Hello,

We sell coding kits to schools and would like to add an eight-legged walking robot made of pin-and-beam building blocks. Children of ten and over will build it, program it, take it apart and build it again. We plan on 10,000 kits a year.

It has to walk both ways on a table, covering at least 1 m in a minute, and turn on the spot. With its legs anywhere in their stride it must fit a shelf space 200 mm long, 170 mm wide and 140 mm high. Ready to run, it should weigh no more than 280 g.

The children have no tools, and no single joint they make should need more than 25 N to push together or pull apart. They will hold the legs while it runs. Each final drive shaft must therefore give 0.05 N m, and nothing may break when it is held. With the legs held fast and every lamp lit, the robot may draw 2.6 W at 3.7 V.

It must join the blocks schools already own: 8 mm grid, beams 7.8 mm thick, 4.8 mm pins and studs, and cross axles of about 4.8 mm. The controller is the classroom micro:bit card, 52 x 42 x 1.6 mm, with edge contacts at 1.27 mm pitch. Power comes from one 3.7 V 18650 cell, 18.4 mm across and 65 mm long, charged in place from a 5 V micro USB lead. For later lessons we want outputs for four motors and eight small servos, some colour lamps and a buzzer.

Our contract maker is an injection moulder of construction toys and buys in its electronics. Its tools take four side cores at most, and its benches put small mechanisms together from one side only.

Kind regards,
Product manager, school kits

# The design

**1. What the brief leaves to work with**

The cell weighs 45 g, the card about 10 g, and a driver board with holder and sockets about 40 g. That leaves 185 g of the 280 g for legs, drives and chassis. There are two load cases. In walking I estimate 0.006 N m on each drive shaft, and 0.02 N m as a foot lands. When a child holds a leg, the shaft sees the full 0.05 N m.

**2. Two motors and cranks, not a servo in each joint**

Eight legs with two servos each need 16 servos. At 9 g apiece they weigh 144 g, which leaves 41 g for every beam and pin. The chassis alone needs about 70 g, so this loses. A single motor for both sides is lighter, but it can't run them in opposite directions without a reversing gear. I give each side one motor and one crank. Driven together the sides walk; driven against each other they turn the robot on the spot.

**3. A stride made from grid holes**

Each side has a front and a rear leg group, mirrored about the crank, each with one long and one short leg.

- The crank throw is 8 mm and the coupler is 24 mm to the rocker. The rocker is 25.3 mm (24 along, 8 across), and its pivot lies 40 mm from the crank.
- The crank turns right round because 8 + 40 = 48 mm is less than 24 + 25.3 = 49.3 mm. With the pivot one hole further out the sum is 56 mm, and the crank would lock.
- Coupler, rocker, long leg and short leg form a 24 mm parallelogram. The short feet carry the robot while the long ones swing.
- The long leg bends by 45° for its last 16 mm. While the foot is down, between crank up and crank pointing away from the leg, its height varies by about 3.5 mm. A straight leg of the same length would vary by nearly 8 mm.
- The short leg bends by only 30°. Below the pivots the two legs come closest when the crank points toward them, and 14 mm is then left between them, which clears the 12 mm rod that toy tests take for a finger. Bent by 45°, the short leg would leave about 9 mm.

**4. Everything in 8 mm layers**

Beams 7.8 mm thick on an 8 mm pitch leave 0.2 mm between moving links. On each side the inner rail lies in layer 3, the gears between layers 4 and 5, the outer rail in layer 6, and crank and legs in layers 7 to 9. Separate cranks for front and rear would need another shaft and gear on each side. Instead, one long smooth pin carries both couplers, side by side. The rear long leg lies in layer 9, and a short beam brings its foot back to layer 8.

**5. The crank runs in the rails, not in the gearbox**

A crank on the motor's own output would put the leg loads on a small plastic journal. A pair of equal gears (module 1, 24 teeth) moves the drive 24 mm, to a cross axle that runs in both rails.

The worst torque is 0.065 N m, where the clutch below slips. With the coupler square to the crank, that is 0.065 / 0.008 = 8.1 N at the crank pin. The outer coupler lies 24 mm outside the outer rail, and the rails are 24 mm apart, so the outer rail carries 8.1 x 48 / 24 = 16 N. The gear between the rails adds up to 3 N. The axle bends with 8.1 x 24 = 195 N mm. Over 6.9 mm³ that is 28 MPa, under half of acetal's yield of some 60 MPa, but without torsion and the crank's dead points.

**6. A gearbox narrow enough for two grid units**

The motor runs at 7,800 rpm and stalls at 0.75 mN m. Four stages (8:31, 9:29, 9:29 and 8:22) give 110.6:1, so the crank turns at 70 rpm unloaded. With 60% passed by all five meshes, the stall torque is 0.75 x 110.6 x 0.6 = 50 mN m.

Three stages would need about 4.8:1 each. A 9-tooth pinion of module 0.4 would then drive a 43-tooth wheel 17 mm across, but the case is 13 mm wide inside. The largest wheel in the four-stage train is 12.1 mm.

**7. Something must give when a leg is held**

A stalled motor is harmless for a moment, but a hand twisting a leg can load the teeth without limit. The output shaft therefore ends in four sprung fingers, whose ridges sit in four of the 12 notches inside the last gear. They should jump at about 0.065 N m, above what the motor can give.

**8. Two kinds of pin**

- Fixed joints use pins with crush ribs, 4.98 mm over the ribs in a 4.9 mm hole, so they don't rattle.
- Pivots use plain 4.8 mm pins, which turn freely.
- Both snap in with 5.3 mm lips that hide in the beams' recesses, so no pin fouls the next layer.
- Where a pin must turn with one link, its other end is a cross.

Pins, axles and gears are acetal, which springs and slides well on ABS. Beams, frames and bushes are ABS.

**9. Deck, board and leads**

Two frames make a deck of 80 x 56 mm. The board is 93.5 x 56 mm and snaps onto four pins, 1.0 mm above the frames. The clipped leads reach 0.5 mm below it, and the frames' windows leave room for the chips. Holder and cell lie along the board, with the card upright at the front.

The small power switch carries 0.1 A, so it only works the gate of a 4 A transistor. A 2 A resettable fuse protects the cell. Each motor's leads are squeezed in a notch of its case, rise behind the board and plug in on top. No lead crosses a moving joint.

**Making**

- 123 construction pieces a kit is 1.2 million a year, so all are injection moulded.
- Beams part in their middle plane with 1° of draft. Couplers and cross beams share one seven-hole tool.
- Frames have holes in all four sides and use all four side cores.
- Pins have two core pins that meet inside, except the axle pins, which need one.
- Gearbox shells are ABS; the gears are acetal on bought 1.2 mm steel pins.
- Bought: motors with pinions, screws, cell, holder, card, sockets, headers, lamps, buzzer and switch. The board is FR4.

**Assembly and service**

1. At the factory, each gearbox is built into its upturned cover: shaft, gears, case, motor, lid and four screws, all from one side. Board and holder come as one unit.
2. The child pins both motors to the lower frame, then adds cross beams, deck frames and hangers.
3. Each side grows outward: inner rail, spacers, axle, gears, outer rail, crank.
4. On the same side the rear legs go on, then the front legs; the other side follows.
5. Board, cell, card and motor plugs come last. They come off first for service.

**Check against the brief**

- *1 m a minute, both ways:* to be tested. I estimate 25 mm a turn; at about 62 rpm under load that is 1.5 m.
- *Turning on the spot:* to be tested on smooth tables, as the feet are plain ABS.
- *200 x 170 x 140 mm:* met. With both ends at full stretch it is 175 mm long, and it is 152 mm wide, which leaves 9 mm a side for leg covers. Level, it is about 121 mm high at most; rocking by up to 6° adds less than 15 mm.
- *280 g:* met as drawn, at an estimated 245 g; the leg covers may take the other 35 g.
- *25 N a joint:* to be tested. Estimates reach 20 N, for a gear. The board takes 11 N at each of its four pins, so it must go down one corner at a time; beams and frames, at some 12 N a pin, likewise go on pin by pin, and come off so at 15 N. The card's push into its socket has no estimate yet; the contacts' forces must give one before release.
- *0.05 N m:* to be tested. The sum gives 0.050, with no margin, and less if the gears pass under 60%, so the reduction must go up; the speed leaves room for it.
- *Nothing breaks when held:* to be tested, with the clutch's slip torque. Near the crank's dead points a held leg can press harder than the 8.1 N above. That force, the axle's stress under it and the heat of motors held at stall have to be worked out first.
- *Legs held by children while it runs:* missed, as the moving links have no covers yet.
- *2.6 W:* to be tested. Two stalled motors take 2 x 0.2 A x 3.7 V = 1.5 W and four lamps 0.4 W, which leaves 0.7 W for card, logic and buzzer.
- *Blocks, card, cell and charging:* met, with an 8 mm grid, 7.8 mm beams, 4.8 mm pins and studs, 4.75 mm cross axles, a 1.27 mm card socket, a holder for the 18.4 x 65 mm cell and a 5 V micro USB charger.
- *Four motor and eight servo outputs, lamps and buzzer:* met in number, but the robot's own motors take two of the four, which the buyer has yet to agree to. The servos share about 1 A, or 0.125 A each, so how many can move at once is still to be worked out.
- *Four side cores, gearboxes built from one side:* met.
- *Rebuilding without tools:* all the children's joints push together by hand; how many rebuilds the lips and crush ribs stand is to be tested.

Weak spots I accept:

- The body bobs by about 3.5 mm and tilts by up to 6°.
- Nothing senses the cranks, so the two sides drift out of step and the stride changes.

Still open: the lamps lose blue and green below 3.5 V, toward the end of a charge. They need a boosted supply, unless the buyer, still to be asked, can do without.

One weak spot I don't accept, as it misses the need to hold the legs while the robot runs: the moving legs have no guards, and children will have their fingers among them. Before release the links must be covered down past their lowest pivots, within the shelf space and the 280 g. A closed shell, 180 x 57 mm with a top and ends 26 mm deep, has 179 cm² of wall. In 1.2 mm ABS two of them weigh 45 g, 10 g too much. A lighter wall that still keeps fingers out has to be worked out, and so has a way to hold it from the chassis past three layers of moving links. The model still lacks these covers. Below them, older children's fingers can be thicker than the 14 mm between the legs, so the pinch there is to be tested, and the gap widened if it can hurt.

design.py (build123d, millimetres) builds the pieces and their assembly, and ends with product, the parts list, where each made piece names the folder of its shop programs. Part 1 of 2:

FILE: design.py
"""Eight-legged walking robot of pin-and-beam building blocks. x points forward, y to the robot's left."""
from math import acos, atan2, cos, degrees, dist, hypot, pi, radians, sin, sqrt, tan

from build123d import *

# Beams and frames, to the pin-and-beam standard
PITCH = 8
BEAM_W, BEAM_T = 7.4, 7.8
HOLE_D, RECESS_D, RECESS_DEPTH, RECESS_DRAFT = 4.9, 6.2, 0.8, 2
BEND, SHORT_BEND = 45, 30  # of the long and the short leg, which then stay 14 apart below the pivots
DRAFT, BEAM_DRAFT = 0.5, 1
FRAME_HOLES_X, FRAME_HOLES_Y = 5, 7
FRAME_X, FRAME_Y = (FRAME_HOLES_X - 1) * PITCH, (FRAME_HOLES_Y - 1) * PITCH
WEB_POCKET_L, WEB_POCKET_H, WEB_POCKET_WAIST, WEB_POCKET_DEPTH = 24, 6, 3, 0.8
EDGE_BLEND = 0.3
NOSE_L, NOSE_DROP = 1.7, 0.6  # the short beam's ends are ramps, which a leaning leg rides over

# Cross axles and bushes
CROSS_D, CROSS_ARM, CROSS_LEAD, CROSS_LAND = 4.75, 1.8, 0.4, 4
CROSS_PLAY, CROSS_RIB_W, CROSS_RIB_L, CROSS_GRIP = 0.04, 0.4, 0.6, 0.09  # a cross hole's play, and the crush ribs that grip in it
AXLE_L = 47.8
BUSH_D, BUSH_WAIST, BUSH_FLANGE, BUSH_SLIT_W, BUSH_SLIT_L = 7.4, 6.8, 1.2, 1.4, 4.6
HALF_BUSH_L = 3.8

# Pins
PIN_D, PIN_BORE, PIN_END_GAP, PIN_LEAD = 4.8, 3.2, 0.2, 0.3
COLLAR_D, COLLAR_L = 6, 1.7  # it floats 0.05 between two recesses, so a tip always stays under its beam's far face
GATE_FLAT_X = 2.5  # a flat on the collar takes the gate, whose vestige then clears the recess
LIP_D, LIP_W, LIP_BACK, LIP_ANGLE = 5.3, 2, 0.2, 30  # ramped both ways: a pin goes in with some 12 N and comes out with 15
PIN_SLOT_W, PIN_SLOT_L, AXLE_PIN_FLOOR = 1.6, 6.2, 1.2  # the prongs spring in by 0.2
TONGUE_W, TONGUE_L, TONGUE_GAP = 1.4, 5.4, 0.6  # the long pins' middle catch
RIB_D, RIB_W, RIB_X, RIB_L, RIB_RAMP = 4.98, 0.4, 1.75, 5.6, 1  # crush ribs of the friction pins
SHOULDER_L = PITCH - BEAM_T + 2 * RECESS_DEPTH  # a board pin's collar stands on the floor of its recess
BEAD_D, BEAD_RAMP, BOARD_SLOT_Z = 5.2, 2, -0.7  # its prongs start inside the collar, and a bead on each closes over the board

# Teeth, in modules
PRESSURE_ANGLE, ADDENDUM, DEDENDUM, BACKLASH = 20, 0.9, 1.25, 0.15
GEAR_MODULE, GEAR_TEETH, GEAR_FACE = 1, 24, 3.8
GEAR_RIM_D, GEAR_RING_D, GEAR_RING_L, GEAR_WEB = 18.6, 20.4, 4.6, 2
GEAR_BOSS_D, GEAR_HUB_D, GEAR_HUB_L, STUB_L = 6.6, 6.4, 6, 5

# Gearmotor: Z along the output, from the brick socket
MOTOR_L, MOTOR_W, MOTOR_H = 23.8, 15.8, 24
MOTOR_END_WALL, MOTOR_SIDE_WALL, MOTOR_ROOF = 1.2, 1.4, 1.1
SOCKET_DEPTH, TUBE_D, STUD_D, STUD_BORE, STUD_H = 1.8, 6.55, 4.8, 2.8, 1.7  # 2 x 3 brick socket: its walls touch the studs, and its tubes grip them
LID_H, LID_FLOOR_Z, DECK_Z, DECK_T = 4.2, 2.8, 16.4, 1.2
LUG_X, LUG_Z, LUG_L, LUG_H = 2 * PITCH, 1.5 * PITCH, 40.2, 9.6
LUG_SLOT = 1.8  # wide enough for the pins' lips
PANEL_L, PANEL_PITCH, PANEL_DEPTH, PANEL_RIB = 6.6, 7.6, 0.3, 1
OUTPUT_X, CONE_D, CONE_TOP_D, CONE_FOOT, CONE_H = 3.2, 14.4, 8.6, 0.6, 3.8
HUMP_D, HUMP_TOP_D, HUMP_H, HUMP_ROOM_D = 8.8, 5.4, 2.7, 6.1  # over the last pinion
SCREW_X, SCREW_Y, SCREW_D, SCREW_L, SCREW_HEAD_D, SCREW_HEAD_H = 9.6, 5.6, 1.4, 18, 2.7, 1.15
SCREW_SEAT_Z = 3.1  # the heads lie under the socket's floor, clear of the studs
SCREW_PILOT, SCREW_CLEAR, COVER_BOSS_D, CASE_BOSS_D = 1.1, 1.6, 2.8, 3.8
TAB_L, TAB_W, TAB_H, TAB_X, FIT = 3, 1.2, 1.2, 5.5, 0.05  # tabs that locate the shells
LEAD_IN = 0.3  # on every bore, seat and tab
CAN_D, CAN_FLATS, CAN_L, CAN_NOSE_D, CAN_NOSE_H, CAN_Y, CAN_SHAFT = 10, 8, 12, 3.8, 0.8, -2.4, 1
TERMINAL_PITCH, TERMINAL_L, TERMINAL_Z = 3, 1.6, 1
CRADLE_H, CRADLE_WALL = 6, 1.2
LEAD_D, LEAD_NOTCH_W, LEAD_NOTCH_H = 1, 2.6, 0.8  # the lid squeezes both leads in their notch, as strain relief
# The four meshes from the motor on: module, the pinion's teeth, the wheel's teeth, its shift and its width; 110.6:1 in all
# A tooth bears 35 MPa at most when the clutch slips, and the contact ratio is 1.15 or more with all play taken up
MESHES = ((0.3, 8, 31, -0.45, 0.8), (0.4, 9, 29, -0.45, 0.9), (0.4, 9, 29, -0.45, 1.3), (0.5, 8, 22, -0.24, 2.8))
MODULES, PINION_TEETH, WHEEL_TEETH, WHEEL_SHIFTS, WHEEL_T = zip(*MESHES)
PINION_SHIFT, PINION_DEDENDUM, PINION_LEAD, WHEEL_ADDENDUM, WHEEL_DEDENDUM = 0.45, 1.35, 0.15, 1.1, 1.15
WHEEL_GAP, END_GAP, THRUST_H, THRUST_D = 0.45, 0.05, 0.3, 2.6  # only the hubs touch: with all float taken up, 0.25 is left between wheels
GATE_WELLS, GATE_WELL_R, GATE_WELL_D, GATE_WELL_DEPTH = 3, 2.2, 1.2, 0.3  # each wheel's pin gates lie sunk in its back, outside the boss that it runs on
SPINDLE_D, SPINDLE_L, SPINDLE_Z, SPINDLE_PLAY, SEAT_BOSS_D = 1.2, 10, 15.7, 0.05, 3.2
SEAT_PLAY, SPINDLE_PRESS = 0.02, 0.02  # the spindles and the can's nose in the deck; the idler's spindle in the cover
JOURNAL_D, JOURNAL_PLAY, BEARING_D, CONE_ROOM_D, CONE_CORE_D, CONE_CORE_H = 6.4, 0.1, 8.4, 12.5, 9.6, 1.6
# Overload clutch: the output shaft ends in four sprung fingers, whose ridges lie in notches of the output gear and jump at 0.065 N m
FINGER_T, FINGER_SLOT, FINGER_FLANGE, SHAFT_ROOF, SHAFT_POST_D = 0.9, 1.2, 0.8, 1, 3
CLUTCH_D, CLUTCH_WEB, CLUTCH_NOTCHES, NOTCH_D, RIDGE_D, RIDGE_L, RIDGE_PRELOAD = 6.7, 1, 12, 7.6, 7.4, 1.6, 0.03
IDLER_X = OUTPUT_X - MODULES[1] * (PINION_TEETH[1] + WHEEL_TEETH[1]) / 2
CAN_X = IDLER_X + sqrt((MODULES[0] * (PINION_TEETH[0] + WHEEL_TEETH[0]) / 2) ** 2 - CAN_Y ** 2)
CAN_Z = DECK_Z - DECK_T
WHEEL_Z = [DECK_Z + THRUST_H + sum(WHEEL_T[:k]) + k * WHEEL_GAP for k in range(len(MESHES) + 1)]
ROOF_Z = MOTOR_H - MOTOR_ROOF
OUTPUT_Z, CEILING_Z = WHEEL_Z[-2:]
SHAFT_Z = OUTPUT_Z + WHEEL_T[-1]
BEARING_Z = SHAFT_Z + FINGER_FLANGE + END_GAP
OUTPUT_SHOULDER = MOTOR_H + PITCH - GEAR_HUB_L / 2 - SHAFT_Z
ROOM_L, ROOM_W = MOTOR_L - 2 * MOTOR_END_WALL, MOTOR_W - 2 * MOTOR_SIDE_WALL

# Linkage, in the side view, from the crank shaft
THROW, LINK, PIVOT_X, CRANK_ANGLE = PITCH, 3 * PITCH, 5 * PITCH, 90
CRANK_X, MOTOR_X, DECK_X, LOWER_FRAME_X, HANGER_X = 4, -20, 20, -28, 28


def polar(start, length, angle):
    return start[0] + length * cos(radians(angle)), start[1] + length * sin(radians(angle))


def bearing(a, b):
    return degrees(atan2(b[1] - a[1], b[0] - a[0]))


PIVOT = (PIVOT_X, 0)
CRANK_PIN = polar((0, 0), THROW, CRANK_ANGLE)
SPAN = dist(CRANK_PIN, PIVOT)
COUPLER_ANGLE = bearing(CRANK_PIN, PIVOT) + degrees(acos((LINK ** 2 + SPAN ** 2 - hypot(LINK, PITCH) ** 2) / (2 * LINK * SPAN)))
SHOULDER, HIP = polar(CRANK_PIN, LINK, COUPLER_ANGLE), polar(CRANK_PIN, 2 * LINK, COUPLER_ANGLE)
LEG_ANGLE = bearing(SHOULDER, PIVOT) - degrees(atan2(PITCH, LINK))
ELBOW, KNEE, SHIN = polar(SHOULDER, LINK, LEG_ANGLE), polar(HIP, LINK, LEG_ANGLE), polar(HIP, 2 * LINK, LEG_ANGLE)
ANKLE, FOOT = polar(SHIN, PITCH, LEG_ANGLE - BEND), polar(SHIN, 2 * PITCH, LEG_ANGLE - BEND)
RAIL_Z = BEAM_W / 2 - FOOT[1]
MOTOR_Z, CROSS_BEAM_Z, FRAME_Z = RAIL_Z + 1.5 * PITCH, RAIL_Z + 3 * PITCH, RAIL_Z + 4 * PITCH

# Driver board; it stands on the collars of its four pins, 1 above the frames
BOARD_REAR, BOARD_FRONT, BOARD_W, BOARD_T, BOARD_R = -47, 46.5, 56, 1.6, 2
BOARD_Z = FRAME_Z + PITCH / 2 + SHOULDER_L / 2
BOARD_TOP = BOARD_Z + BOARD_T
MOUNT_X, MOUNT_Y, MOUNT_D = 4.5 * PITCH, 3 * PITCH, HOLE_D
RING_X, RING_Y, RING_PITCH, RING_HOLE = -0.4, 23.8, 7.8, 3.6
POST, POST_HOLE, TAIL = 0.64, 1, 0.5
HEADER_PITCH, HEADER_BASE, HEADER_H = 2.54, 2.5, 8.5
XH_PITCH, XH_L, XH_W, XH_H = 2.5, 7.4, 5.8, 7  # JST XH
PH_PITCH, PH_L, PH_W, PH_H = 2, 9.9, 4.5, 6  # JST PH
SHROUD_WALL, SHROUD_FLOOR, KEY_W, PLUG_H = 0.7, 2, 1, 7.5
LAMP_W, LAMP_H, LAMP_LENS_D = 5, 1.6, 4
BUZZER_D, BUZZER_H, BUZZER_PORT_D, BUZZER_PITCH = 9, 5.5, 1.5, 4
USB_W, USB_L, USB_H, USB_WALL = 7.5, 5.6, 2.6, 0.3  # micro USB B
SWITCH_W, SWITCH_H, SWITCH_PITCH, SWITCH_ROWS, SWITCH_TRAVEL = 7, 7, 2, 5, 1.5  # 7 x 7 latching switch, two poles
PLUNGER_W, PLUNGER_H, PLUNGER_TIP_W, PLUNGER_TIP_H = 3, 5.5, 2, 2.5

# Cell and holder
CELL_D, CELL_L, CELL_CAP_D, CELL_CAP_H, CELL_Z = 18.4, 65, 6.6, 1.2, 12  # 18650
HOLDER_X, HOLDER_L, HOLDER_W, HOLDER_H, HOLDER_WALL, HOLDER_END = -0.5, 77.7, 20.9, 21.3, 1.1, 1.6  # BH-18650-PC
HOLDER_STEPS = ((35.4, 15), (24, 10.2), (12.4, 5))  # where the side walls step down, and to what height
HOLDER_STEP_R, HOLDER_LIP_H = 2.4, 3
HOLDER_TAIL_PITCH, HOLDER_TAIL_HOLE, HOLDER_TAIL_W, HOLDER_FIX_X, HOLDER_FIX_D = 72.9, 1.57, 1.2, (-28, 27.6), 3.2  # its tails and fixing holes
FIX_D, FIX_L, FIX_HEAD_D, FIX_KEY, FIX_Z, NUT_AF, NUT_H = 3, 8, 6.72, 2, 1.9, 5.5, 2.4  # nylon M3 screws, sunk 0.9 in its floor, and their nuts
CONTACT_W, CONTACT_T, CONTACT_PRELOAD, CONTACT_GRIP = 5, 0.3, 0.3, 0.04
CONTACT_RISE, CONTACT_DROP, CONTACT_FOLD, CONTACT_LAND = 7, 4, 1.5, 2

# Motor leads: where they rise behind the board, how high they run beside the holder on each side, and their bends
LEAD_RISE_X, LEAD_RISE_Y, LEAD_RUN_Z, LEAD_R = BOARD_REAR - 2, 7.5, {-1: 4, 1: 8.5}, 3.5

# micro:bit card and its edge socket; the card's Z points forward
CARD_X, CARD_W, CARD_H, CARD_T, CARD_R, CARD_FOOT = 42.3, 51.6, 42, 1.6, 3, 3.3
CARD_RINGS, CARD_RING_Y, CARD_RING_D = (-21.6, -11.4, 0, 11.4, 21.6), 8.4, 4
MATRIX_Y, MATRIX_PITCH_X, MATRIX_PITCH_Y, LED_SIZE = 21.2, 4, 3.75, (1.4, 2.6, 0.6)
BUTTON_X, BUTTON_W, BUTTON_H, BUTTON_CAP_D, BUTTON_CAP_H, BUTTON_RIVET_D = 20, 6, 3.4, 3.4, 1, 1
CARD_CHIPS = ((13, 24, 7, 1, 45), (0, 21, 9, 2.6, 45), (-15, 24, 4.5, 1, 45), (17, 13, 2.4, 1, 0))  # processor, speaker, USB chip, motion sensor: x, y, size, height, turn
CARD_JACK_X, CARD_JACK_SIZE, CARD_RESET_X = -19, (8, 7, 5.4), -10
EDGE_L, EDGE_W, EDGE_H, EDGE_R, EDGE_BEVEL, EDGE_PITCH, EDGE_WAYS = 55.6, 6, 11, 1.5, 0.4, 1.27, 40
EDGE_TAIL_SIZE, EDGE_TAIL_ROWS = (0.4, 2.3, 0.3), 4.7  # a row of solder tails at each side of its foot
EDGE_LOCK_PITCH, EDGE_LOCK_ROWS = 53, 3.6  # two board locks at each end, soldered through the board

# Parts on the board: reference, piece, x, y, turn, and for those with leads their number and pitch, and the distance between two rows
LEADS = {"Motor socket": (2, XH_PITCH), "Bus socket": (4, PH_PITCH), "Yellow header": (4, HEADER_PITCH), "Red header": (4, HEADER_PITCH),
         "Black header": (4, HEADER_PITCH), "Five-way header": (5, HEADER_PITCH), "Six-way header": (6, HEADER_PITCH),
         "Buzzer": (2, BUZZER_PITCH), "Power switch": (3, SWITCH_PITCH), "Cell holder": (2, HOLDER_TAIL_PITCH), "Card socket": (2, EDGE_LOCK_PITCH)}
LEAD_ROWS = {"Power switch": SWITCH_ROWS, "Card socket": EDGE_LOCK_ROWS}
SERVO_X, SERVO_Y, MOTOR_SOCKET_X, MOTOR_SOCKET_Y, LAMP_X, LAMP_Y = -2.3, 16, (7.6, 14.4), 15.2, (-19.5, -30), 14.6
ON_BOARD = {"J1": ("Card socket", CARD_X, 0, 90), "BT1": ("Cell holder", HOLDER_X, 0, 0), "BZ1": ("Buzzer", -29, -22.4, 0),
            "J2": ("USB socket", BOARD_REAR + 2.2, -20.5, -90), "SW1": ("Power switch", -43, 22, 0),
            "J3": ("Motor socket", -43, 13.5, 90), "J4": ("Red header", -26.5, 24, 0)}
for k, s in enumerate((1, -1)):
    ON_BOARD |= {f"J{11 + 2 * k}": ("Motor socket", MOTOR_SOCKET_X[0], s * MOTOR_SOCKET_Y, 90),
                 f"J{12 + 2 * k}": ("Motor socket", MOTOR_SOCKET_X[1], s * MOTOR_SOCKET_Y, 90),
                 f"J{21 + k}": ("Yellow header", SERVO_X, s * (SERVO_Y + HEADER_PITCH), 0),
                 f"J{23 + k}": ("Red header", SERVO_X, s * SERVO_Y, 0),
                 f"J{25 + k}": ("Black header", SERVO_X, s * (SERVO_Y - HEADER_PITCH), 0),
                 f"J{31 + k}": ("Five-way header", 20, s * 17, 90),
                 f"J{33 + k}": ("Bus socket", 26.4, s * 17.4, 90),
                 f"J{35 + k}": ("Six-way header", 31.6, s * 20, 90),
                 f"U{21 + 2 * k}": ("Lamp", LAMP_X[k], s * LAMP_Y, 0),
                 f"U{22 + 2 * k}": ("Lamp", LAMP_X[1 - k], s * LAMP_Y, 0)}

UP = (Align.CENTER, Align.CENTER, Align.MIN)
DOWN = (Align.CENTER, Align.CENTER, Align.MAX)


# ---- Shared sections and features

def walls(builder):
    """The faces along Z, which take the draft."""
    return [face for face in builder.faces() if abs(face.normal_at().Z) < 0.5]


def cross_section():
    with BuildSketch() as section:
        Rectangle(2 * CROSS_D, CROSS_ARM)
        Rectangle(CROSS_ARM, 2 * CROSS_D)
        Circle(CROSS_D / 2, mode=Mode.INTERSECT)
    return section.sketch


def cross_socket():
    """The hole for a cross: its flanks carry the torque."""
    with BuildSketch() as socket:
        with PolarLocations(0, 2, angular_range=180):
            Rectangle(CROSS_D + CROSS_PLAY, CROSS_ARM + CROSS_PLAY)
    return socket.sketch


def cross_ribs():
    """A crush rib at the end of each arm grips the cross; it is short, so that a child's fingers can slide the piece on and off."""
    with BuildPart() as ribs:
        with PolarLocations((CROSS_D - CROSS_GRIP) / 2, 4):
            Box(CROSS_ARM, CROSS_RIB_W, CROSS_RIB_L, align=(Align.MIN, Align.CENTER, Align.CENTER))
    return ribs.part


def cross_shaft(length, both_ends=False):
    """A cross shaft from z = 0 up, with a lead-in at its tip."""
    r = CROSS_D / 2 + FIT
    with BuildPart() as shaft:
        extrude(cross_section(), amount=length)
        with BuildSketch(Plane.XZ):
            foot = [(r - CROSS_LEAD, 0), (r, CROSS_LEAD)] if both_ends else [(r, 0)]
            Polygon((0, 0), *foot, (r, length - CROSS_LEAD), (r - CROSS_LEAD, length), (0, length), align=None)
        revolve(axis=Axis.Z, mode=Mode.INTERSECT)
    return shaft.part


def cross_hole():
    ribs = cross_ribs()
    with BuildPart() as hole:
        extrude(cross_socket(), amount=PITCH / 2, both=True)
        add(ribs, mode=Mode.SUBTRACT)
    return hole.part


def drafted_cross_hole():
    """A beam's cross hole: it guides over a land, grips in the middle of that, and opens toward both faces."""
    ribs = cross_ribs()
    with BuildPart() as hole:
        with BuildSketch(Plane.XY.offset(CROSS_LAND / 2)):
            add(cross_socket())
        extrude(amount=(PITCH - CROSS_LAND) / 2)
        draft(walls(hole), Plane.XY.offset(CROSS_LAND / 2), -BEAM_DRAFT)
        extrude(cross_socket(), amount=CROSS_LAND / 2)
        mirror(about=Plane.XY)
        add(ribs, mode=Mode.SUBTRACT)
    return hole.part


def pin_hole(recesses=(1, -1)):
    """A pin hole through one beam's thickness, with the recesses for collar and lip."""
    with BuildPart() as hole:
        Cylinder(HOLE_D / 2, PITCH)
        flare = RECESS_DEPTH * tan(radians(RECESS_DRAFT))
        with Locations(*[Plane((0, 0, end * BEAM_T / 2), x_dir=(1, 0, 0), z_dir=(0, 0, end)) for end in recesses]):
            Cone(RECESS_D / 2 - 2 * flare, RECESS_D / 2, 2 * RECESS_DEPTH)
    return hole.part


def tooth_outline(module, teeth, shift=0, addendum=ADDENDUM, dedendum=DEDENDUM):
    """An involute wheel with a tooth on +X; under the base circle its gaps are fully rounded."""
    alpha, pitch_r = radians(PRESSURE_ANGLE), module * teeth / 2
    base, tip, root = pitch_r * cos(alpha), pitch_r + module * (addendum + shift), pitch_r - module * (dedendum - shift)
    involute = lambda r: tan(acos(base / r)) - acos(base / r)
    half = lambda r: degrees((pi / 2 + 2 * shift * tan(alpha) - BACKLASH / 2) / teeth + involute(pitch_r) - involute(r))
    step, radii = 360 / teeth, [base + (tip - base) * (k / 4) ** 1.5 for k in range(5)]
    at = lambda r, angle: polar((0, 0), r, angle)
    with BuildSketch() as wheel:
        with BuildLine():
            for a in (k * step for k in range(teeth)):
                for flank in (-1, 1):
                    Spline([at(r, a + flank * half(r)) for r in radii])
                ThreePointArc(at(tip, a - half(tip)), at(tip, a), at(tip, a + half(tip)))
                ThreePointArc(at(base, a + half(base)), at(root, a + step / 2), at(base, a + step - half(base)))
        make_face()
    return wheel.sketch


# ---- Beams

def beam(*arms, cross_first=False, cross_last=False):
    """A beam of straight arms (pitches, direction) from a hole at the origin, its holes along Z; its faces are plain."""
    holes, corners = [((0, 0), arms[0][1])], [(0, 0)]
    for pitches, angle in arms:
        holes += [(polar(corners[-1], PITCH * (k + 1), angle), angle) for k in range(pitches)]
        corners.append(holes[-1][0])
    crossed = [0] * cross_first + [len(holes) - 1] * cross_last
    round_cutter, cross_cutter = pin_hole(), drafted_cross_hole()
    with BuildPart() as part:
        with BuildSketch():
            for start, (pitches, angle) in zip(corners, arms):
                with Locations(polar(start, pitches * PITCH / 2, angle)):
                    SlotCenterToCenter(pitches * PITCH, BEAM_W, rotation=angle)
        extrude(amount=BEAM_T / 2, taper=BEAM_DRAFT)
        fillet(part.faces().sort_by(Axis.Z)[-1].edges(), EDGE_BLEND)
        mirror(about=Plane.XY)
        with Locations(*[spot for k, (spot, _) in enumerate(holes) if k not in crossed]):
            add(round_cutter, mode=Mode.SUBTRACT)
        for spot, angle in (holes[k] for k in crossed):
            with Locations(Location(spot, angle)):
                add(cross_cutter, mode=Mode.SUBTRACT)
    return part.part


def make_inner_rail():
    return beam((14, 0))


def make_outer_rail():
    return beam((12, 0))


def make_coupler():
    return beam((6, 0))


def make_cross_beam():
    return make_coupler()


def make_spacer():
    return beam((4, 0))


def make_short_beam():
    plain, end = beam((2, 0)), PITCH + BEAM_W / 2
    with BuildPart() as part:
        add(plain)
        with BuildSketch(Plane.XZ):
            for face in (1, -1):
                ramp = [(end - NOSE_L, BEAM_T / 2), (end + NOSE_L, BEAM_T / 2 - 2 * NOSE_DROP), (end + NOSE_L, BEAM_T / 2)]
                Polygon(*[(PITCH + x, face * z) for x, z in ramp[::face]], align=None)
        revolve(axis=Axis((PITCH, 0, 0), (0, 0, 1)), mode=Mode.SUBTRACT)
    return part.part


def make_crank():
    return beam((1, 0), cross_first=True)


def make_hanger():
    return beam((4, -90), (2, 0))


def make_rocker():
    return beam((3, 0), (1, 90), cross_first=True)


def make_long_leg():
    return beam((6, 0), (2, -BEND), cross_first=True, cross_last=True)


def make_short_leg():
    return beam((3, 0), (3, SHORT_BEND), cross_first=True, cross_last=True)


def frame_side(turn):
    """The middle plane of one of the frame's sides, its Z pointing outward, and the places of its three holes."""
    short = turn % 180 != 0
    out = Vector(*polar((0, 0), 1, turn))
    plane = Plane(out * ((FRAME_Y if short else FRAME_X) / 2), x_dir=Vector(0, 0, 1).cross(out), z_dir=out)
    return plane, [(k * PITCH * (1 if short else 2), 0) for k in (-1, 0, 1)]


def frame_side_holes(turn):
    """The holes through one side of the frame; the short sides have pockets between the holes' rings."""
    plane, spots = frame_side(turn)
    cutter = pin_hole(recesses=(1,))
    with BuildPart() as holes:
        with Locations(plane), Locations(*spots):
            add(cutter)
        if turn % 180:
            with BuildSketch(plane.offset(BEAM_T / 2)):
                Rectangle(WEB_POCKET_L, WEB_POCKET_H)
                Rectangle(WEB_POCKET_L, WEB_POCKET_WAIST, mode=Mode.SUBTRACT)
                with Locations(*spots):
                    Circle(BEAM_T / 2, mode=Mode.SUBTRACT)
            extrude(amount=WEB_POCKET_DEPTH, both=True)
    return holes.part


def frame_window():
    """The window; its walls have grooves in place of recesses."""
    with BuildPart() as window:
        with BuildSketch():
            Rectangle(FRAME_X - BEAM_T, FRAME_Y - BEAM_T)
            with GridLocations(PITCH, 0, 3, 1):
                Rectangle(RECESS_D, FRAME_Y - BEAM_T + 2 * RECESS_DEPTH)
            with GridLocations(0, 2 * PITCH, 1, 3):
                Rectangle(FRAME_X - BEAM_T + 2 * RECESS_DEPTH, RECESS_D)
        extrude(amount=PITCH / 2)
        draft(walls(window), Plane.XY, -DRAFT)
        mirror(about=Plane.XY)
    return window.part


def make_frame():
    window, upright, sideways = frame_window(), pin_hole(), [frame_side_holes(turn) for turn in (0, 90, 180, 270)]
    with BuildPart() as frame:
        with BuildSketch():
            RectangleRounded(FRAME_X + BEAM_T, FRAME_Y + BEAM_T, BEAM_T / 2)
        extrude(amount=BEAM_T / 2, taper=DRAFT)
        fillet(frame.faces().sort_by(Axis.Z)[-1].edges(), EDGE_BLEND)
        mirror(about=Plane.XY)
        add(window, mode=Mode.SUBTRACT)
        with GridLocations(FRAME_X, 2 * PITCH, 2, 4):
            add(upright, mode=Mode.SUBTRACT)
        for holes in sideways:
            add(holes, mode=Mode.SUBTRACT)
    return frame.part


# ---- Pins, axles, bushes and the outer gear

def catch(profile, width, turn=0, one_side=False):
    """A bead of that profile (radius, height) on the prongs at +X and -X."""
    with BuildPart() as bead:
        with BuildSketch(Plane.XZ):
            Polygon((0, profile[0][1]), *profile, (0, profile[-1][1]), align=None)
        revolve(axis=Axis.Z)
        Box(2 * LIP_D, width, 2 * PITCH, rotation=(0, 0, turn), align=(Align.MIN if one_side else Align.CENTER, Align.CENTER, Align.MIN), mode=Mode.INTERSECT)
    return bead.part


def lip_profile(layers):
    """A lip in the far recess of that layer: a ramp to let go, a long ramp to go in, and a nose that is smaller than the hole."""
    foot, tip = layers * PITCH - SHOULDER_L / 2, layers * PITCH - PIN_END_GAP
    nose = foot + LIP_BACK + (LIP_D - HOLE_D) / 2 / tan(radians(LIP_ANGLE))
    return [(PIN_D / 2, foot), (LIP_D / 2, foot + LIP_BACK), (HOLE_D / 2, nose), (HOLE_D / 2 - tip + nose, tip)]


def pin_ribs():
    """Four crush ribs in one layer, which rise out of the shank along a ramp."""
    with BuildPart() as ribs:
        with BuildSketch(Plane.XZ):
            Polygon((0, 0), (RIB_D / 2, 0), (RIB_D / 2, RIB_L - RIB_RAMP), (PIN_D / 2 - FIT, RIB_L), (0, RIB_L), align=None)
        revolve(axis=Axis.Z)
        with GridLocations(2 * RIB_X, 0, 2, 1):
            Box(RIB_W, PITCH, RIB_L, align=UP, mode=Mode.INTERSECT)
    return ribs.part


def pin_slot(bottom, tip):
    """The slot between two prongs, along Y."""
    with BuildPart() as slot:
        with BuildSketch(Plane.XZ):
            with Locations((0, tip)):
                SlotOverall(2 * (tip - bottom), PIN_SLOT_W, rotation=90)
        extrude(amount=LIP_D, both=True)
    return slot.part


def collar(length):
    """A collar from z = 0 up, with the flat for the gate at +X."""
    with BuildPart() as ring:
        with BuildSketch():
            Circle(COLLAR_D / 2)
            with Locations((GATE_FLAT_X, 0)):
                Rectangle(COLLAR_D, COLLAR_D, align=(Align.MIN, Align.CENTER), mode=Mode.SUBTRACT)
        extrude(amount=length)
    return ring.part


def pin_end(layers, ribbed):
    """One end of a pin from the collar's middle up: a split tube with a lip on each prong; a long end catches its first layer with a tongue."""
    length, lips, tongue_lip = layers * PITCH - PIN_END_GAP, catch(lip_profile(layers), LIP_W), catch(lip_profile(1), TONGUE_W, 90, one_side=True)
    ring, ribs, slot = collar(COLLAR_L / 2), pin_ribs(), pin_slot(length - PIN_SLOT_L, length)
    with BuildPart() as end:
        Cylinder(PIN_D / 2, length, align=UP)
        chamfer(end.edges().sort_by(Axis.Z)[-1], PIN_LEAD)
        add(ring)
        add(lips)
        for layer in range(layers if ribbed else 0):
            with Locations((0, 0, layer * PITCH + COLLAR_L / 2)):
                add(ribs)
        add(slot, mode=Mode.SUBTRACT)
        if layers == 2:
            add(tongue_lip)
            with BuildSketch(Plane.XZ):
                with Locations((0, PITCH - PIN_END_GAP - TONGUE_L)):
                    Rectangle(TONGUE_W + 2 * TONGUE_GAP, TONGUE_L + TONGUE_GAP, align=(Align.CENTER, Align.MIN))
                    Rectangle(TONGUE_W, TONGUE_L, align=(Align.CENTER, Align.MIN), mode=Mode.SUBTRACT)
            extrude(amount=-LIP_D, mode=Mode.SUBTRACT)
    return end.part


def pin_bore(start, end):
    """The bore along Z from start out to the pin's end, widening by the draft."""
    length = abs(end - start)
    with BuildPart() as bore:
        with Locations(Plane((0, 0, start), x_dir=(1, 0, 0), z_dir=(0, 0, end - start))):
            Cone(PIN_BORE / 2 - length * tan(radians(DRAFT)), PIN_BORE / 2, length, align=UP)
    return bore.part


def pin_bores(layers):
    """The two bores that meet half way along a pin."""
    return [pin_bore((layers - 1) * PITCH / 2, end) for end in (layers * PITCH, -PITCH)]


def pin(layers, ribbed):
    """A pin with its collar at z = 0, one layer long below it and so many above."""
    upper, lower, bores = pin_end(layers, ribbed), pin_end(1, ribbed), pin_bores(layers)
    with BuildPart() as part:
        add(upper)
        add(lower, rotation=(180, 0, 0))
        for bore in bores:
            add(bore, mode=Mode.SUBTRACT)
    return part.part


def make_friction_pin():
    return pin(1, ribbed=True)


def make_board_pin():
    """Ribbed in the frame; the board lies on the collar, under two beads."""
    top, rise = SHOULDER_L / 2 + BOARD_T, (BEAD_D - MOUNT_D) / 2
    beads = catch([(PIN_D / 2, top - (MOUNT_D - PIN_D) / 2), (BEAD_D / 2, top + rise), (PIN_D / 2, top + rise + BEAD_RAMP)], LIP_W)
    upper, lower, bores, slot = pin_end(1, ribbed=False), pin_end(1, ribbed=True), pin_bores(1), pin_slot(BOARD_SLOT_Z, PITCH)
    ring = collar(SHOULDER_L)
    with BuildPart() as part:
        add(upper)
        add(lower, rotation=(180, 0, 0))
        with Locations((0, 0, -SHOULDER_L / 2)):
            add(ring)
        add(beads)
        for cut in (slot, *bores):
            add(cut, mode=Mode.SUBTRACT)
    return part.part


def make_long_friction_pin():
    return pin(2, ribbed=True)


def make_smooth_pin():
    return pin(1, ribbed=False)


def make_long_smooth_pin():
    return pin(2, ribbed=False)


def make_axle_pin():
    end, bore, shaft = pin_end(1, ribbed=False), pin_bore(AXLE_PIN_FLOOR, PITCH), cross_shaft(PITCH - PIN_END_GAP)
    with BuildPart() as part:
        add(end)
        add(bore, mode=Mode.SUBTRACT)
        add(shaft, rotation=(180, 0, 0))
    return part.part


def make_axle():
    return cross_shaft(AXLE_L, both_ends=True)


def bush(length, slit=0):
    hole, step = cross_hole(), (BUSH_D - BUSH_WAIST) / 2
    half = [(0, length / 2), (BUSH_D / 2, length / 2), (BUSH_D / 2, length / 2 - BUSH_FLANGE), (BUSH_WAIST / 2, length / 2 - BUSH_FLANGE - step)]
    with BuildPart() as part:
        with BuildSketch(Plane.XZ):
            Polygon(*[(r, -z) for r, z in half], *half[::-1], align=None)
        revolve(axis=Axis.Z)
        add(hole, mode=Mode.SUBTRACT)
        if slit:
            Box(BUSH_SLIT_W, BUSH_D, slit, mode=Mode.SUBTRACT)
    return part.part


def make_bush():
    """Its waist is slit."""
    return bush(BEAM_T, BUSH_SLIT_L)


def make_half_bush():
    return bush(HALF_BUSH_L)


def make_spur_gear():
    teeth, hole = tooth_outline(GEAR_MODULE, GEAR_TEETH), cross_hole()
    with BuildPart() as gear:
        extrude(teeth, amount=GEAR_FACE / 2, both=True)
        Cylinder(GEAR_RING_D / 2, GEAR_RING_L)
        Cylinder(GEAR_RIM_D / 2, GEAR_RING_L, mode=Mode.SUBTRACT)
        Cylinder(GEAR_RIM_D / 2, GEAR_WEB)
        Cylinder(GEAR_HUB_D / 2, GEAR_HUB_L)
        with GridLocations(PITCH, PITCH, 2, 2):
            Cylinder(GEAR_BOSS_D / 2, GEAR_HUB_L)
            Cylinder(HOLE_D / 2, GEAR_HUB_L, mode=Mode.SUBTRACT)
        add(hole, mode=Mode.SUBTRACT)
    return gear.part


# ---- Gearmotor

def screw_spots():
    return GridLocations(2 * SCREW_X, 2 * SCREW_Y, 2, 2)


def room_outline(boss_d):
    """The room inside case and cover, between the four screw bosses."""
    with BuildSketch() as room:
        Rectangle(ROOM_L, ROOM_W)
        with Locations(*[(a * (SCREW_X + boss_d / 2), b * (SCREW_Y + boss_d / 2)) for a in (-1, 1) for b in (-1, 1)]):
            RectangleRounded(2 * boss_d, 2 * boss_d, boss_d / 2, mode=Mode.SUBTRACT)
    return room.sketch


def tab_outlines(ends, more=0):
    """Tabs that enter the next shell: two on each side wall, and one on the end walls named."""
    with BuildSketch() as outlines:
        with GridLocations(2 * TAB_X + TAB_W, ROOM_W - TAB_W - 2 * FIT, 2, 2):
            Rectangle(TAB_L / 2 + 2 * more, TAB_W + 2 * more)
        with Locations(*[(end * ((ROOM_L - TAB_W) / 2 - FIT), 0) for end in ends]):
            Rectangle(TAB_W + 2 * more, TAB_L + 2 * more)
    return outlines.sketch


def locating_tabs(ends):
    outlines = tab_outlines(ends)
    with BuildPart() as tabs:
        extrude(outlines, amount=TAB_H)
        chamfer(tabs.edges().group_by(Axis.Z)[-1], LEAD_IN)
    return tabs.part


def led_bore(diameter, depth):
    """A bore from z = 0 up, with a lead-in at its mouth."""
    r = diameter / 2
    with BuildPart() as bore:
        with BuildSketch(Plane.XZ):
            Polygon((0, 0), (r + LEAD_IN, 0), (r, LEAD_IN), (r, depth), (0, depth), align=None)
        revolve(axis=Axis.Z)
    return bore.part


def can_outline(more=0):
    with BuildSketch() as can:
        Circle(CAN_D / 2 + more)
        Rectangle(2 * CAN_D, CAN_FLATS + 2 * more, mode=Mode.INTERSECT)
    return can.sketch


def flank_panels(side, z0, z1):
    """Three sunk panels between the ribs of one flank."""
    with BuildPart() as panels:
        with Locations((0, side * MOTOR_W / 2, (z0 + z1) / 2)), GridLocations(PANEL_PITCH, 0, 3, 1):
            Box(PANEL_L, 2 * PANEL_DEPTH, z1 - z0 - 2 * PANEL_RIB)
    return panels.part


def case_side_cuts(side):
    """The panels and the lugs' pin holes on one flank of the case."""
    panels, hole = flank_panels(side, 0, DECK_Z), pin_hole(recesses=(1,))
    with BuildPart() as cuts:
        with Locations(*[Plane((x, side * PITCH / 2, LUG_Z), x_dir=(1, 0, 0), z_dir=(0, side, 0)) for x in (-LUG_X, LUG_X)]):
            add(hole)
        add(panels)
    return cuts.part


def can_cradle():
    """The wall round the can motor, hanging from z = 0, with a wide mouth."""
    outside, seat, mouth = can_outline(FIT + CRADLE_WALL), can_outline(FIT), can_outline(FIT + 2 * LEAD_IN)
    with BuildPart() as cradle:
        with BuildSketch():
            add(outside)
            add(seat, mode=Mode.SUBTRACT)
            with Locations((0, -CAN_FLATS)):
                Rectangle(2 * CAN_D, CAN_FLATS + 4 * CRADLE_WALL, mode=Mode.SUBTRACT)
        extrude(amount=-CRADLE_H)
        draft(walls(cradle), Plane.XY, -DRAFT)
        with BuildSketch(Plane.XY.offset(-CRADLE_H)):
            add(mouth)
        extrude(amount=4 * LEAD_IN, taper=LIP_ANGLE, mode=Mode.SUBTRACT)
    return cradle.part


def make_motor_case():
    room, tabs, cradle = room_outline(CASE_BOSS_D), locating_tabs((-1, 1)), can_cradle()
    cuts, lug_w, top = [case_side_cuts(side) for side in (1, -1)], (MOTOR_W - LUG_SLOT) / 2, Plane.XY.offset(DECK_Z)
    bosses = [(x, z - END_GAP, led_bore(SPINDLE_D + SEAT_PLAY, z - END_GAP - SPINDLE_Z)) for x, z in zip((IDLER_X, OUTPUT_X), WHEEL_Z)]
    nose_seat = led_bore(CAN_NOSE_D + SEAT_PLAY, WHEEL_Z[1] - CAN_Z)
    with BuildPart() as case:
        with BuildSketch(top):
            Rectangle(MOTOR_L, MOTOR_W)
        extrude(amount=LID_H - DECK_Z)
        with BuildSketch(top):
            with GridLocations(0, MOTOR_W - lug_w, 1, 2):
                Rectangle(LUG_L, lug_w)
        extrude(amount=-LUG_H)
        draft(walls(case), top, -DRAFT)
        with BuildPart(mode=Mode.SUBTRACT) as hollow:
            with BuildSketch(Plane.XY.offset(LID_H)):
                add(room)
            extrude(amount=CAN_Z - LID_H)
            draft(walls(hollow), Plane.XY.offset(LID_H), DRAFT)
        with Locations((CAN_X, CAN_Y, CAN_Z)):
            add(cradle)
        # On the deck: thrust bosses with the spindles' seats, and locating tabs
        for x, z, seat in bosses:
            with Locations((x, 0, z)):
                Cylinder(SEAT_BOSS_D / 2, z - DECK_Z, align=DOWN)
                add(seat, rotation=(180, 0, 0), mode=Mode.SUBTRACT)
        with Locations(top):
            add(tabs)
        # The seat of the can's nose runs on up through the side of the output spindle's boss, and leaves 0.3 all round the pinion
        with Locations((CAN_X, CAN_Y, CAN_Z)):
            add(nose_seat, mode=Mode.SUBTRACT)
        # Each lug has a hollow stud above, and below it a stud socket, which is open toward the slot
        with BuildSketch(top):
            with GridLocations(2 * LUG_X, PITCH, 2, 2):
                Circle(STUD_D / 2)
                Circle(STUD_BORE / 2, mode=Mode.SUBTRACT)
        extrude(amount=STUD_H)
        with Locations((0, 0, DECK_Z - LUG_H)), GridLocations(2 * LUG_X, 0, 2, 1):
            Box(STUD_D, PITCH + STUD_D, SOCKET_DEPTH, align=UP, mode=Mode.SUBTRACT)
        with Locations((0, 0, LID_H)), screw_spots():
            Cone(SCREW_CLEAR / 2, SCREW_CLEAR / 2 + (DECK_Z - LID_H) * tan(radians(DRAFT)), DECK_Z - LID_H, align=UP, mode=Mode.SUBTRACT)
        with Locations((-MOTOR_L / 2, 0, LID_H)):
            Box(4 * MOTOR_END_WALL, LEAD_NOTCH_W, LEAD_NOTCH_H, align=UP, mode=Mode.SUBTRACT)
        for cut in cuts:
            add(cut, mode=Mode.SUBTRACT)
    return case.part


def make_gear_cover():
    room, panels, rim = room_outline(COVER_BOSS_D), [flank_panels(side, DECK_Z, MOTOR_H) for side in (1, -1)], Plane.XY.offset(DECK_Z)
    bearing, seat = led_bore(JOURNAL_D + JOURNAL_PLAY, CONE_H), led_bore(SPINDLE_D - SPINDLE_PRESS, SPINDLE_Z + SPINDLE_L + END_GAP - CEILING_Z)
    pilot = led_bore(SCREW_PILOT, ROOF_Z - DECK_Z)
    with BuildPart() as cover:
        with BuildSketch(rim):
            Rectangle(MOTOR_L, MOTOR_W)
        extrude(amount=MOTOR_H - DECK_Z, taper=DRAFT)
        with Locations((OUTPUT_X, 0, MOTOR_H)):
            Cylinder(CONE_D / 2, CONE_FOOT, align=UP)
        with Locations((OUTPUT_X, 0, MOTOR_H + CONE_FOOT)):
            Cone(CONE_D / 2, CONE_TOP_D / 2, CONE_H - CONE_FOOT, align=UP)
        with Locations((IDLER_X, 0, MOTOR_H)):
            Cone(HUMP_D / 2, HUMP_TOP_D / 2, HUMP_H, align=UP)
        with BuildPart(mode=Mode.SUBTRACT) as hollow:
            with BuildSketch(rim):
                add(room)
            extrude(amount=ROOF_Z - DECK_Z)
            draft(walls(hollow), rim, DRAFT)
        # The last mesh reaches up into hump and cone, and the cone is cored out round the output's bearing
        for x, diameter in ((IDLER_X, HUMP_ROOM_D), (OUTPUT_X, CONE_ROOM_D)):
            with Locations((x, 0, ROOF_Z)):
                Cylinder(diameter / 2, CEILING_Z - ROOF_Z, align=UP, mode=Mode.SUBTRACT)
        with Locations((OUTPUT_X, 0, CEILING_Z)):
            Cone(CONE_ROOM_D / 2, CONE_CORE_D / 2, CONE_CORE_H, align=UP, mode=Mode.SUBTRACT)
        with Locations((OUTPUT_X, 0, BEARING_Z)):
            Cylinder(BEARING_D / 2, CEILING_Z + CONE_CORE_H - BEARING_Z, align=UP)
            add(bearing, mode=Mode.SUBTRACT)
        with Locations((IDLER_X, 0, CEILING_Z)):
            add(seat, mode=Mode.SUBTRACT)
        with Locations(rim), screw_spots():
            add(pilot, mode=Mode.SUBTRACT)
        for cut in panels:
            add(cut, mode=Mode.SUBTRACT)
    return cover.part


def make_motor_lid():
    """A tray whose outside is the socket of a 2 x 3 brick; the flanks' panels run on into it."""
    room, tabs, tab_feet = room_outline(CASE_BOSS_D), locating_tabs((1,)), tab_outlines((1,), 2 * FIT)
    panels, clear = [flank_panels(side, 0, DECK_Z) for side in (1, -1)], led_bore(SCREW_CLEAR, LID_H - SCREW_SEAT_Z)
    shrink = 2 * (DECK_Z - LID_H) * tan(radians(DRAFT))
    with BuildPart() as lid:
        Box(MOTOR_L - shrink, MOTOR_W - shrink, LID_H, align=UP)
        with BuildSketch():
            Rectangle(2 * PITCH + STUD_D, PITCH + STUD_D)
            with GridLocations(PITCH, 0, 2, 1):
                Circle(TUBE_D / 2, mode=Mode.SUBTRACT)
                Circle(STUD_D / 2)
        extrude(amount=SOCKET_DEPTH, mode=Mode.SUBTRACT)
        with BuildSketch(Plane.XY.offset(LID_FLOOR_Z)):
            add(room)
            add(tab_feet, mode=Mode.SUBTRACT)
        extrude(amount=LID_H, mode=Mode.SUBTRACT)
        with Locations((0, 0, LID_H)):
            add(tabs)
        with screw_spots():
            Cylinder(SCREW_HEAD_D / 2 + FIT, SCREW_SEAT_Z, align=UP, mode=Mode.SUBTRACT)
        with Locations((0, 0, SCREW_SEAT_Z)), screw_spots():
            add(clear, mode=Mode.SUBTRACT)
        for cut in panels:
            add(cut, mode=Mode.SUBTRACT)
    return lid.part


def gate_wells():
    return PolarLocations(GATE_WELL_R, GATE_WELLS)


def wheel(mesh):
    outline = tooth_outline(MODULES[mesh], WHEEL_TEETH[mesh], WHEEL_SHIFTS[mesh], WHEEL_ADDENDUM, WHEEL_DEDENDUM)
    with BuildPart() as part:
        extrude(outline, amount=WHEEL_T[mesh])
    return part.part


def pinion(mesh, length):
    """Its teeth are chamfered at the top, where they slide into mesh."""
    outline = tooth_outline(MODULES[mesh], PINION_TEETH[mesh], PINION_SHIFT, ADDENDUM, PINION_DEDENDUM)
    tip = MODULES[mesh] * (PINION_TEETH[mesh] / 2 + PINION_SHIFT + ADDENDUM)
    with BuildPart() as part:
        extrude(outline, amount=length)
        with BuildSketch(Plane.XZ):
            Polygon((tip - PINION_LEAD, length), (tip + PINION_LEAD, length - 2 * PINION_LEAD), (tip + PINION_LEAD, length), align=None)
        revolve(axis=Axis.Z, mode=Mode.SUBTRACT)
    return part.part


def compound_gear(mesh):
    """That mesh's wheel and the next one's pinion; its hub reaches up to the next gear on the same spindle, or to the cover."""
    height = WHEEL_Z[mesh + 2] - END_GAP - WHEEL_Z[mesh]
    large, small, bore = wheel(mesh), pinion(mesh + 1, height - THRUST_H), led_bore(SPINDLE_D + SPINDLE_PLAY, height)
    with BuildPart() as gear:
        add(large)
        add(small)
        Cylinder(THRUST_D / 2, height, align=UP)
        with Locations((0, 0, height)):
            add(bore, rotation=(180, 0, 0), mode=Mode.SUBTRACT)
        with gate_wells():
            Cylinder(GATE_WELL_D / 2, GATE_WELL_DEPTH, align=UP, mode=Mode.SUBTRACT)
    return gear.part


def make_first_gear():
    return compound_gear(0)


def make_second_gear():
    return compound_gear(1)


def make_third_gear():
    return compound_gear(2)


def clutch_vees(diameter, count):
    """Square-cornered vees that point outward, to that diameter."""
    with BuildSketch() as vees:
        with PolarLocations(diameter / 2 - FINGER_T, count):
            RegularPolygon(FINGER_T, 4)
    return vees.sketch


def make_output_gear():
    """A cup on the spindle; its notched wall is the clutch's outer half."""
    teeth, notches, bore = wheel(3), clutch_vees(NOTCH_D, CLUTCH_NOTCHES), led_bore(SPINDLE_D + SPINDLE_PLAY, WHEEL_T[-1])
    with BuildPart() as gear:
        add(teeth)
        with BuildSketch(Plane.XY.offset(CLUTCH_WEB)):
            Circle(CLUTCH_D / 2)
            add(notches)
            Circle(SHAFT_POST_D / 2, mode=Mode.SUBTRACT)
        extrude(amount=WHEEL_T[-1], mode=Mode.SUBTRACT)
        add(bore, mode=Mode.SUBTRACT)
        with gate_wells():
            Cylinder(GATE_WELL_D / 2, GATE_WELL_DEPTH, align=UP, mode=Mode.SUBTRACT)
    return gear.part

def make_output_shaft():
    """The journal is a tube, slit into four fingers; their flange lies on the output gear at z = 0, and a post inside them holds the spindle."""
    r, root, ridges = JOURNAL_D / 2, Plane.XY.offset(OUTPUT_SHOULDER - SHAFT_ROOF), clutch_vees(NOTCH_D + RIDGE_PRELOAD, 4)
    stub, bore = cross_shaft(STUB_L), led_bore(SPINDLE_D + SPINDLE_PLAY, SPINDLE_Z + SPINDLE_L + THRUST_H - SHAFT_Z)
    with BuildPart() as shaft:
        with BuildSketch():
            Circle(r)
            add(ridges)
            Circle(RIDGE_D / 2, mode=Mode.INTERSECT)
        extrude(amount=-RIDGE_L)
        with BuildSketch(Plane.XZ):
            Polygon((0, -RIDGE_L), (RIDGE_D / 2 - LEAD_IN, -RIDGE_L), (RIDGE_D / 2 + LEAD_IN, 2 * LEAD_IN - RIDGE_L), (RIDGE_D / 2 + LEAD_IN, 0), (0, 0), align=None)
        revolve(axis=Axis.Z, mode=Mode.INTERSECT)
        Cylinder(r, OUTPUT_SHOULDER, align=UP)
        chamfer(shaft.edges().sort_by(Axis.Z)[-1], LEAD_IN)
        Cylinder(BEARING_D / 2, FINGER_FLANGE, align=UP)
        with BuildPart(mode=Mode.SUBTRACT) as hollow:
            with BuildSketch(root):
                Circle(r - FINGER_T)
                with PolarLocations(0, 2, start_angle=45, angular_range=180):
                    Rectangle(CONE_D, FINGER_SLOT)
                Circle(SHAFT_POST_D / 2, mode=Mode.SUBTRACT)
            extrude(amount=-RIDGE_L - root.origin.Z)
            draft(walls(hollow), root, DRAFT)
        with Locations((0, 0, END_GAP)):
            Cylinder(SHAFT_POST_D / 2 + FIT, RIDGE_L + END_GAP, align=DOWN, mode=Mode.SUBTRACT)
            add(bore, mode=Mode.SUBTRACT)
        with Locations((0, 0, OUTPUT_SHOULDER)):
            add(stub)
    return shaft.part


def make_can_motor():
    """Front face at z = 0; two solder tags stand out of the end cap."""
    outline = can_outline()
    with BuildPart() as motor:
        extrude(outline, amount=-CAN_L)
        Cylinder(CAN_NOSE_D / 2, CAN_NOSE_H, align=UP)
        Cylinder(CAN_NOSE_D / 2, CAN_Z - LID_FLOOR_Z, align=DOWN)
        with Locations((0, CAN_FLATS / 2, TERMINAL_Z - CAN_L)), GridLocations(TERMINAL_PITCH, 0, 2, 1):
            Box(LEAD_D, 2 * TERMINAL_L, CONTACT_T)
        with Locations((0, 0, CAN_NOSE_H)):
            Cylinder((CAN_SHAFT + FIT) / 2, CAN_L + FIT, align=DOWN, mode=Mode.SUBTRACT)
    return motor.part


def make_rotor():
    """The can motor's shaft, with the pinion that it comes with."""
    teeth = pinion(0, WHEEL_Z[0] + WHEEL_T[0] + PINION_LEAD - CAN_Z - CAN_NOSE_H - FIT)
    with BuildPart() as rotor:
        with Locations((0, 0, CAN_NOSE_H + FIT)):
            add(teeth)
            Cylinder(CAN_SHAFT / 2, CAN_L + FIT, align=DOWN)
    return rotor.part


def make_spindle():
    with BuildPart() as spindle:
        Cylinder(SPINDLE_D / 2, SPINDLE_L, align=UP)
        chamfer(spindle.edges().filter_by(GeomType.CIRCLE), SPINDLE_D / 10)
    return spindle.part


def make_case_screw():
    with BuildPart() as screw:
        with BuildSketch(Plane.XZ):
            Polygon((0, -SCREW_L), (SCREW_D / 10, -SCREW_L), (SCREW_D / 2, 0.8 * SCREW_D - SCREW_L), (SCREW_D / 2, 0), (SCREW_HEAD_D / 2, 0),
                    (SCREW_HEAD_D / 2, 0.6 * SCREW_HEAD_H), (SCREW_HEAD_D / 3, SCREW_HEAD_H), (0, SCREW_HEAD_H), align=None)
        revolve(axis=Axis.Z)
        with BuildSketch(Plane.XY.offset(SCREW_HEAD_H)):
            Rectangle(SCREW_D, SCREW_D / 4)
            Rectangle(SCREW_D / 4, SCREW_D)
        extrude(amount=-SCREW_HEAD_H / 2, mode=Mode.SUBTRACT)
    return screw.part


# ---- Driver board and the bought parts on it, each standing on z = 0

def lead_spots(piece):
    count, pitch = LEADS[piece]
    rows = (-LEAD_ROWS[piece] / 2, LEAD_ROWS[piece] / 2) if piece in LEAD_ROWS else (0,)
    return [((k - (count - 1) / 2) * pitch, y) for y in rows for k in range(count)]


def edge_tails():
    """The card socket's two rows of solder tails; the first lies on the side of the card's contacts."""
    return [((k - (EDGE_WAYS - 1) / 2) * EDGE_PITCH, side * EDGE_TAIL_ROWS / 2) for side in (-1, 1) for k in range(EDGE_WAYS)]


def ring_spots():
    return [(RING_X + k * RING_PITCH, s * RING_Y) for s in (1, -1) for k in range(-2, 3)]


def make_driver_board():
    with BuildPart() as board:
        with BuildSketch():
            with Locations(((BOARD_REAR + BOARD_FRONT) / 2, 0)):
                RectangleRounded(BOARD_FRONT - BOARD_REAR, BOARD_W, BOARD_R)
            with GridLocations(2 * MOUNT_X, 2 * MOUNT_Y, 2, 2):
                Circle(MOUNT_D / 2, mode=Mode.SUBTRACT)
            with Locations(*ring_spots()):
                Circle(RING_HOLE / 2, mode=Mode.SUBTRACT)
            for piece, x, y, turn in ON_BOARD.values():
                if piece in LEADS:
                    with Locations(Location((x, y), turn)), Locations(*lead_spots(piece)):
                        Circle((HOLDER_TAIL_HOLE if piece == "Cell holder" else POST_HOLE) / 2, mode=Mode.SUBTRACT)
            with Locations(*[(HOLDER_X + x, 0) for x in HOLDER_FIX_X]):
                Circle(HOLDER_FIX_D / 2, mode=Mode.SUBTRACT)
        extrude(amount=BOARD_T)
    return board.part


def posts(piece, height, width=POST):
    """A part's leads, clipped under the board, up to that height."""
    with BuildPart() as leads:
        with BuildSketch(Plane.XY.offset(-BOARD_T - TAIL)):
            with Locations(*lead_spots(piece)):
                Rectangle(POST, width)
        extrude(amount=BOARD_T + TAIL + height)
    return leads.part


def header_strip(piece):
    with BuildPart() as strip:
        Box(LEADS[piece][0] * HEADER_PITCH, HEADER_BASE, HEADER_BASE, align=UP)
        with Locations(*lead_spots(piece)):
            Box(POST - CONTACT_GRIP, POST - CONTACT_GRIP, HEADER_BASE, align=UP, mode=Mode.SUBTRACT)
    return strip.part


def make_yellow_header():
    return header_strip("Yellow header")


def make_red_header():
    return header_strip("Red header")


def make_black_header():
    return header_strip("Black header")


def make_five_way_header():
    return header_strip("Five-way header")


def make_six_way_header():
    return header_strip("Six-way header")


def make_header_post():
    with BuildPart() as post:
        with Locations((0, 0, HEADER_H)):
            Box(POST, POST, HEADER_H + BOARD_T + TAIL, align=DOWN)
    return post.part


def shrouded_socket(piece, length, width, height):
    leads = posts(piece, height - SHROUD_WALL)
    with BuildPart() as socket:
        Box(length, width, height, align=UP)
        with BuildSketch(Plane.XY.offset(SHROUD_FLOOR)):
            Rectangle(length - 2 * SHROUD_WALL, width - 2 * SHROUD_WALL)
            with Locations((0, -width / 2)), GridLocations(length / 2, 0, 2, 1):
                Rectangle(KEY_W, width)
        extrude(amount=height, mode=Mode.SUBTRACT)
        add(leads)
    return socket.part


def make_motor_socket():
    return shrouded_socket("Motor socket", XH_L, XH_W, XH_H)


def make_bus_socket():
    return shrouded_socket("Bus socket", PH_L, PH_W, PH_H)


def make_motor_plug():
    """Keyed by two ribs."""
    with BuildPart() as plug:
        with BuildSketch():
            Rectangle(XH_L - 2 * SHROUD_WALL + CONTACT_GRIP, XH_W - 2 * SHROUD_WALL + CONTACT_GRIP)
            with Locations((0, SHROUD_WALL - XH_W / 2)), GridLocations(XH_L / 2, 0, 2, 1):
                Rectangle(KEY_W - 2 * FIT, 2 * SHROUD_WALL)
        extrude(amount=PLUG_H)
        with Locations(*lead_spots("Motor socket")):
            Box(POST, POST, XH_H - SHROUD_FLOOR, align=UP, mode=Mode.SUBTRACT)
        with Locations((0, 0, PLUG_H)), Locations(*lead_spots("Motor socket")):
            Box(1.6 * LEAD_D, 1.6 * LEAD_D, 2 * LEAD_D, mode=Mode.SUBTRACT)
    return plug.part


def make_lamp():
    with BuildPart() as lamp:
        Box(LAMP_W, LAMP_W, LAMP_H, align=UP)
        with Locations((0, 0, LAMP_H)):
            Cylinder(LAMP_LENS_D / 2, LAMP_H / 4, mode=Mode.SUBTRACT)
    return lamp.part


def make_buzzer():
    leads = posts("Buzzer", TAIL)
    with BuildPart() as buzzer:
        Cylinder(BUZZER_D / 2, BUZZER_H, align=UP)
        fillet(buzzer.edges().sort_by(Axis.Z)[-1], BUZZER_H / 12)
        with Locations((0, 0, BUZZER_H)):
            Cylinder(BUZZER_PORT_D / 2, BUZZER_H / 2, mode=Mode.SUBTRACT)
        add(leads)
    return buzzer.part


def make_usb_socket():
    """Its mouth faces -Y."""
    def mouth(less):
        w, low, high = USB_W / 2 - less, less, USB_H - less
        return (-w + USB_H / 3, low), (w - USB_H / 3, low), (w, USB_H / 2), (w, high), (-w, high), (-w, USB_H / 2)
    with BuildPart() as socket:
        with BuildSketch(Plane.XZ):
            Polygon(*mouth(0), align=None)
        extrude(amount=USB_L / 2, both=True)
        with BuildSketch(Plane.XZ.offset(USB_L / 2)):
            Polygon(*mouth(USB_WALL), align=None)
            with Locations((0, 0.6 * USB_H)):
                Rectangle(2 * USB_W / 3, 2 * USB_WALL, mode=Mode.SUBTRACT)
        extrude(amount=-2 * USB_L / 3, mode=Mode.SUBTRACT)
    return socket.part


def make_power_switch():
    leads = posts("Power switch", TAIL)
    with BuildPart() as switch:
        Box(SWITCH_W, SWITCH_W, SWITCH_H, align=UP)
        with Locations((0, 0, SWITCH_H)):
            Box(PLUNGER_W + FIT, PLUNGER_W + FIT, SWITCH_H + 2 * SWITCH_TRAVEL, mode=Mode.SUBTRACT)
        add(leads)
    return switch.part


def make_plunger():
    with BuildPart() as plunger:
        Box(PLUNGER_W, PLUNGER_W, SWITCH_H / 2 + PLUNGER_H - PLUNGER_TIP_H, align=UP)
        Box(PLUNGER_W, PLUNGER_TIP_W, SWITCH_H / 2 + PLUNGER_H, align=UP)
        chamfer(plunger.edges().group_by(Axis.Z)[-1], PLUNGER_W / 6)
    return plunger.part


def make_cell_holder():
    leads = posts("Cell holder", TAIL, HOLDER_TAIL_W)
    stairs, last = [], HOLDER_H + HOLDER_STEP_R
    for x, z in HOLDER_STEPS:
        stairs, last = stairs + [(x, last), (x, z)], z
    with BuildPart() as holder:
        Box(HOLDER_L, HOLDER_W, HOLDER_H, align=UP)
        with Locations((0, 0, CELL_Z - CELL_D / 2)):
            Box(HOLDER_L - 2 * HOLDER_END, HOLDER_W - 2 * HOLDER_WALL, HOLDER_H, align=UP, mode=Mode.SUBTRACT)
        with BuildSketch(Plane.YZ):
            with Locations((0, CELL_Z + HOLDER_LIP_H / 2)):
                Rectangle(HOLDER_W, HOLDER_LIP_H)
            with Locations((0, CELL_Z)):
                Circle(CELL_D / 2 + FIT, mode=Mode.SUBTRACT)
        extrude(amount=HOLDER_STEPS[0][0], both=True)
        with BuildSketch(Plane.XZ) as scallop:
            Polygon(*[(-x, z) for x, z in stairs], *stairs[::-1], align=None)
            fillet([v for v in scallop.vertices() if v.Y < HOLDER_H], HOLDER_STEP_R - FIT)
        extrude(amount=HOLDER_W, both=True, mode=Mode.SUBTRACT)
        add(leads)
        with Locations(*[(x, 0, FIX_Z) for x in HOLDER_FIX_X]):
            Cylinder(FIX_HEAD_D / 2, FIX_Z, align=UP, mode=Mode.SUBTRACT)
            Cone(HOLDER_FIX_D / 2, FIX_HEAD_D / 2, (FIX_HEAD_D - HOLDER_FIX_D) / 2, align=DOWN, mode=Mode.SUBTRACT)
            Cylinder(HOLDER_FIX_D / 2, FIX_Z, align=DOWN, mode=Mode.SUBTRACT)
    return holder.part
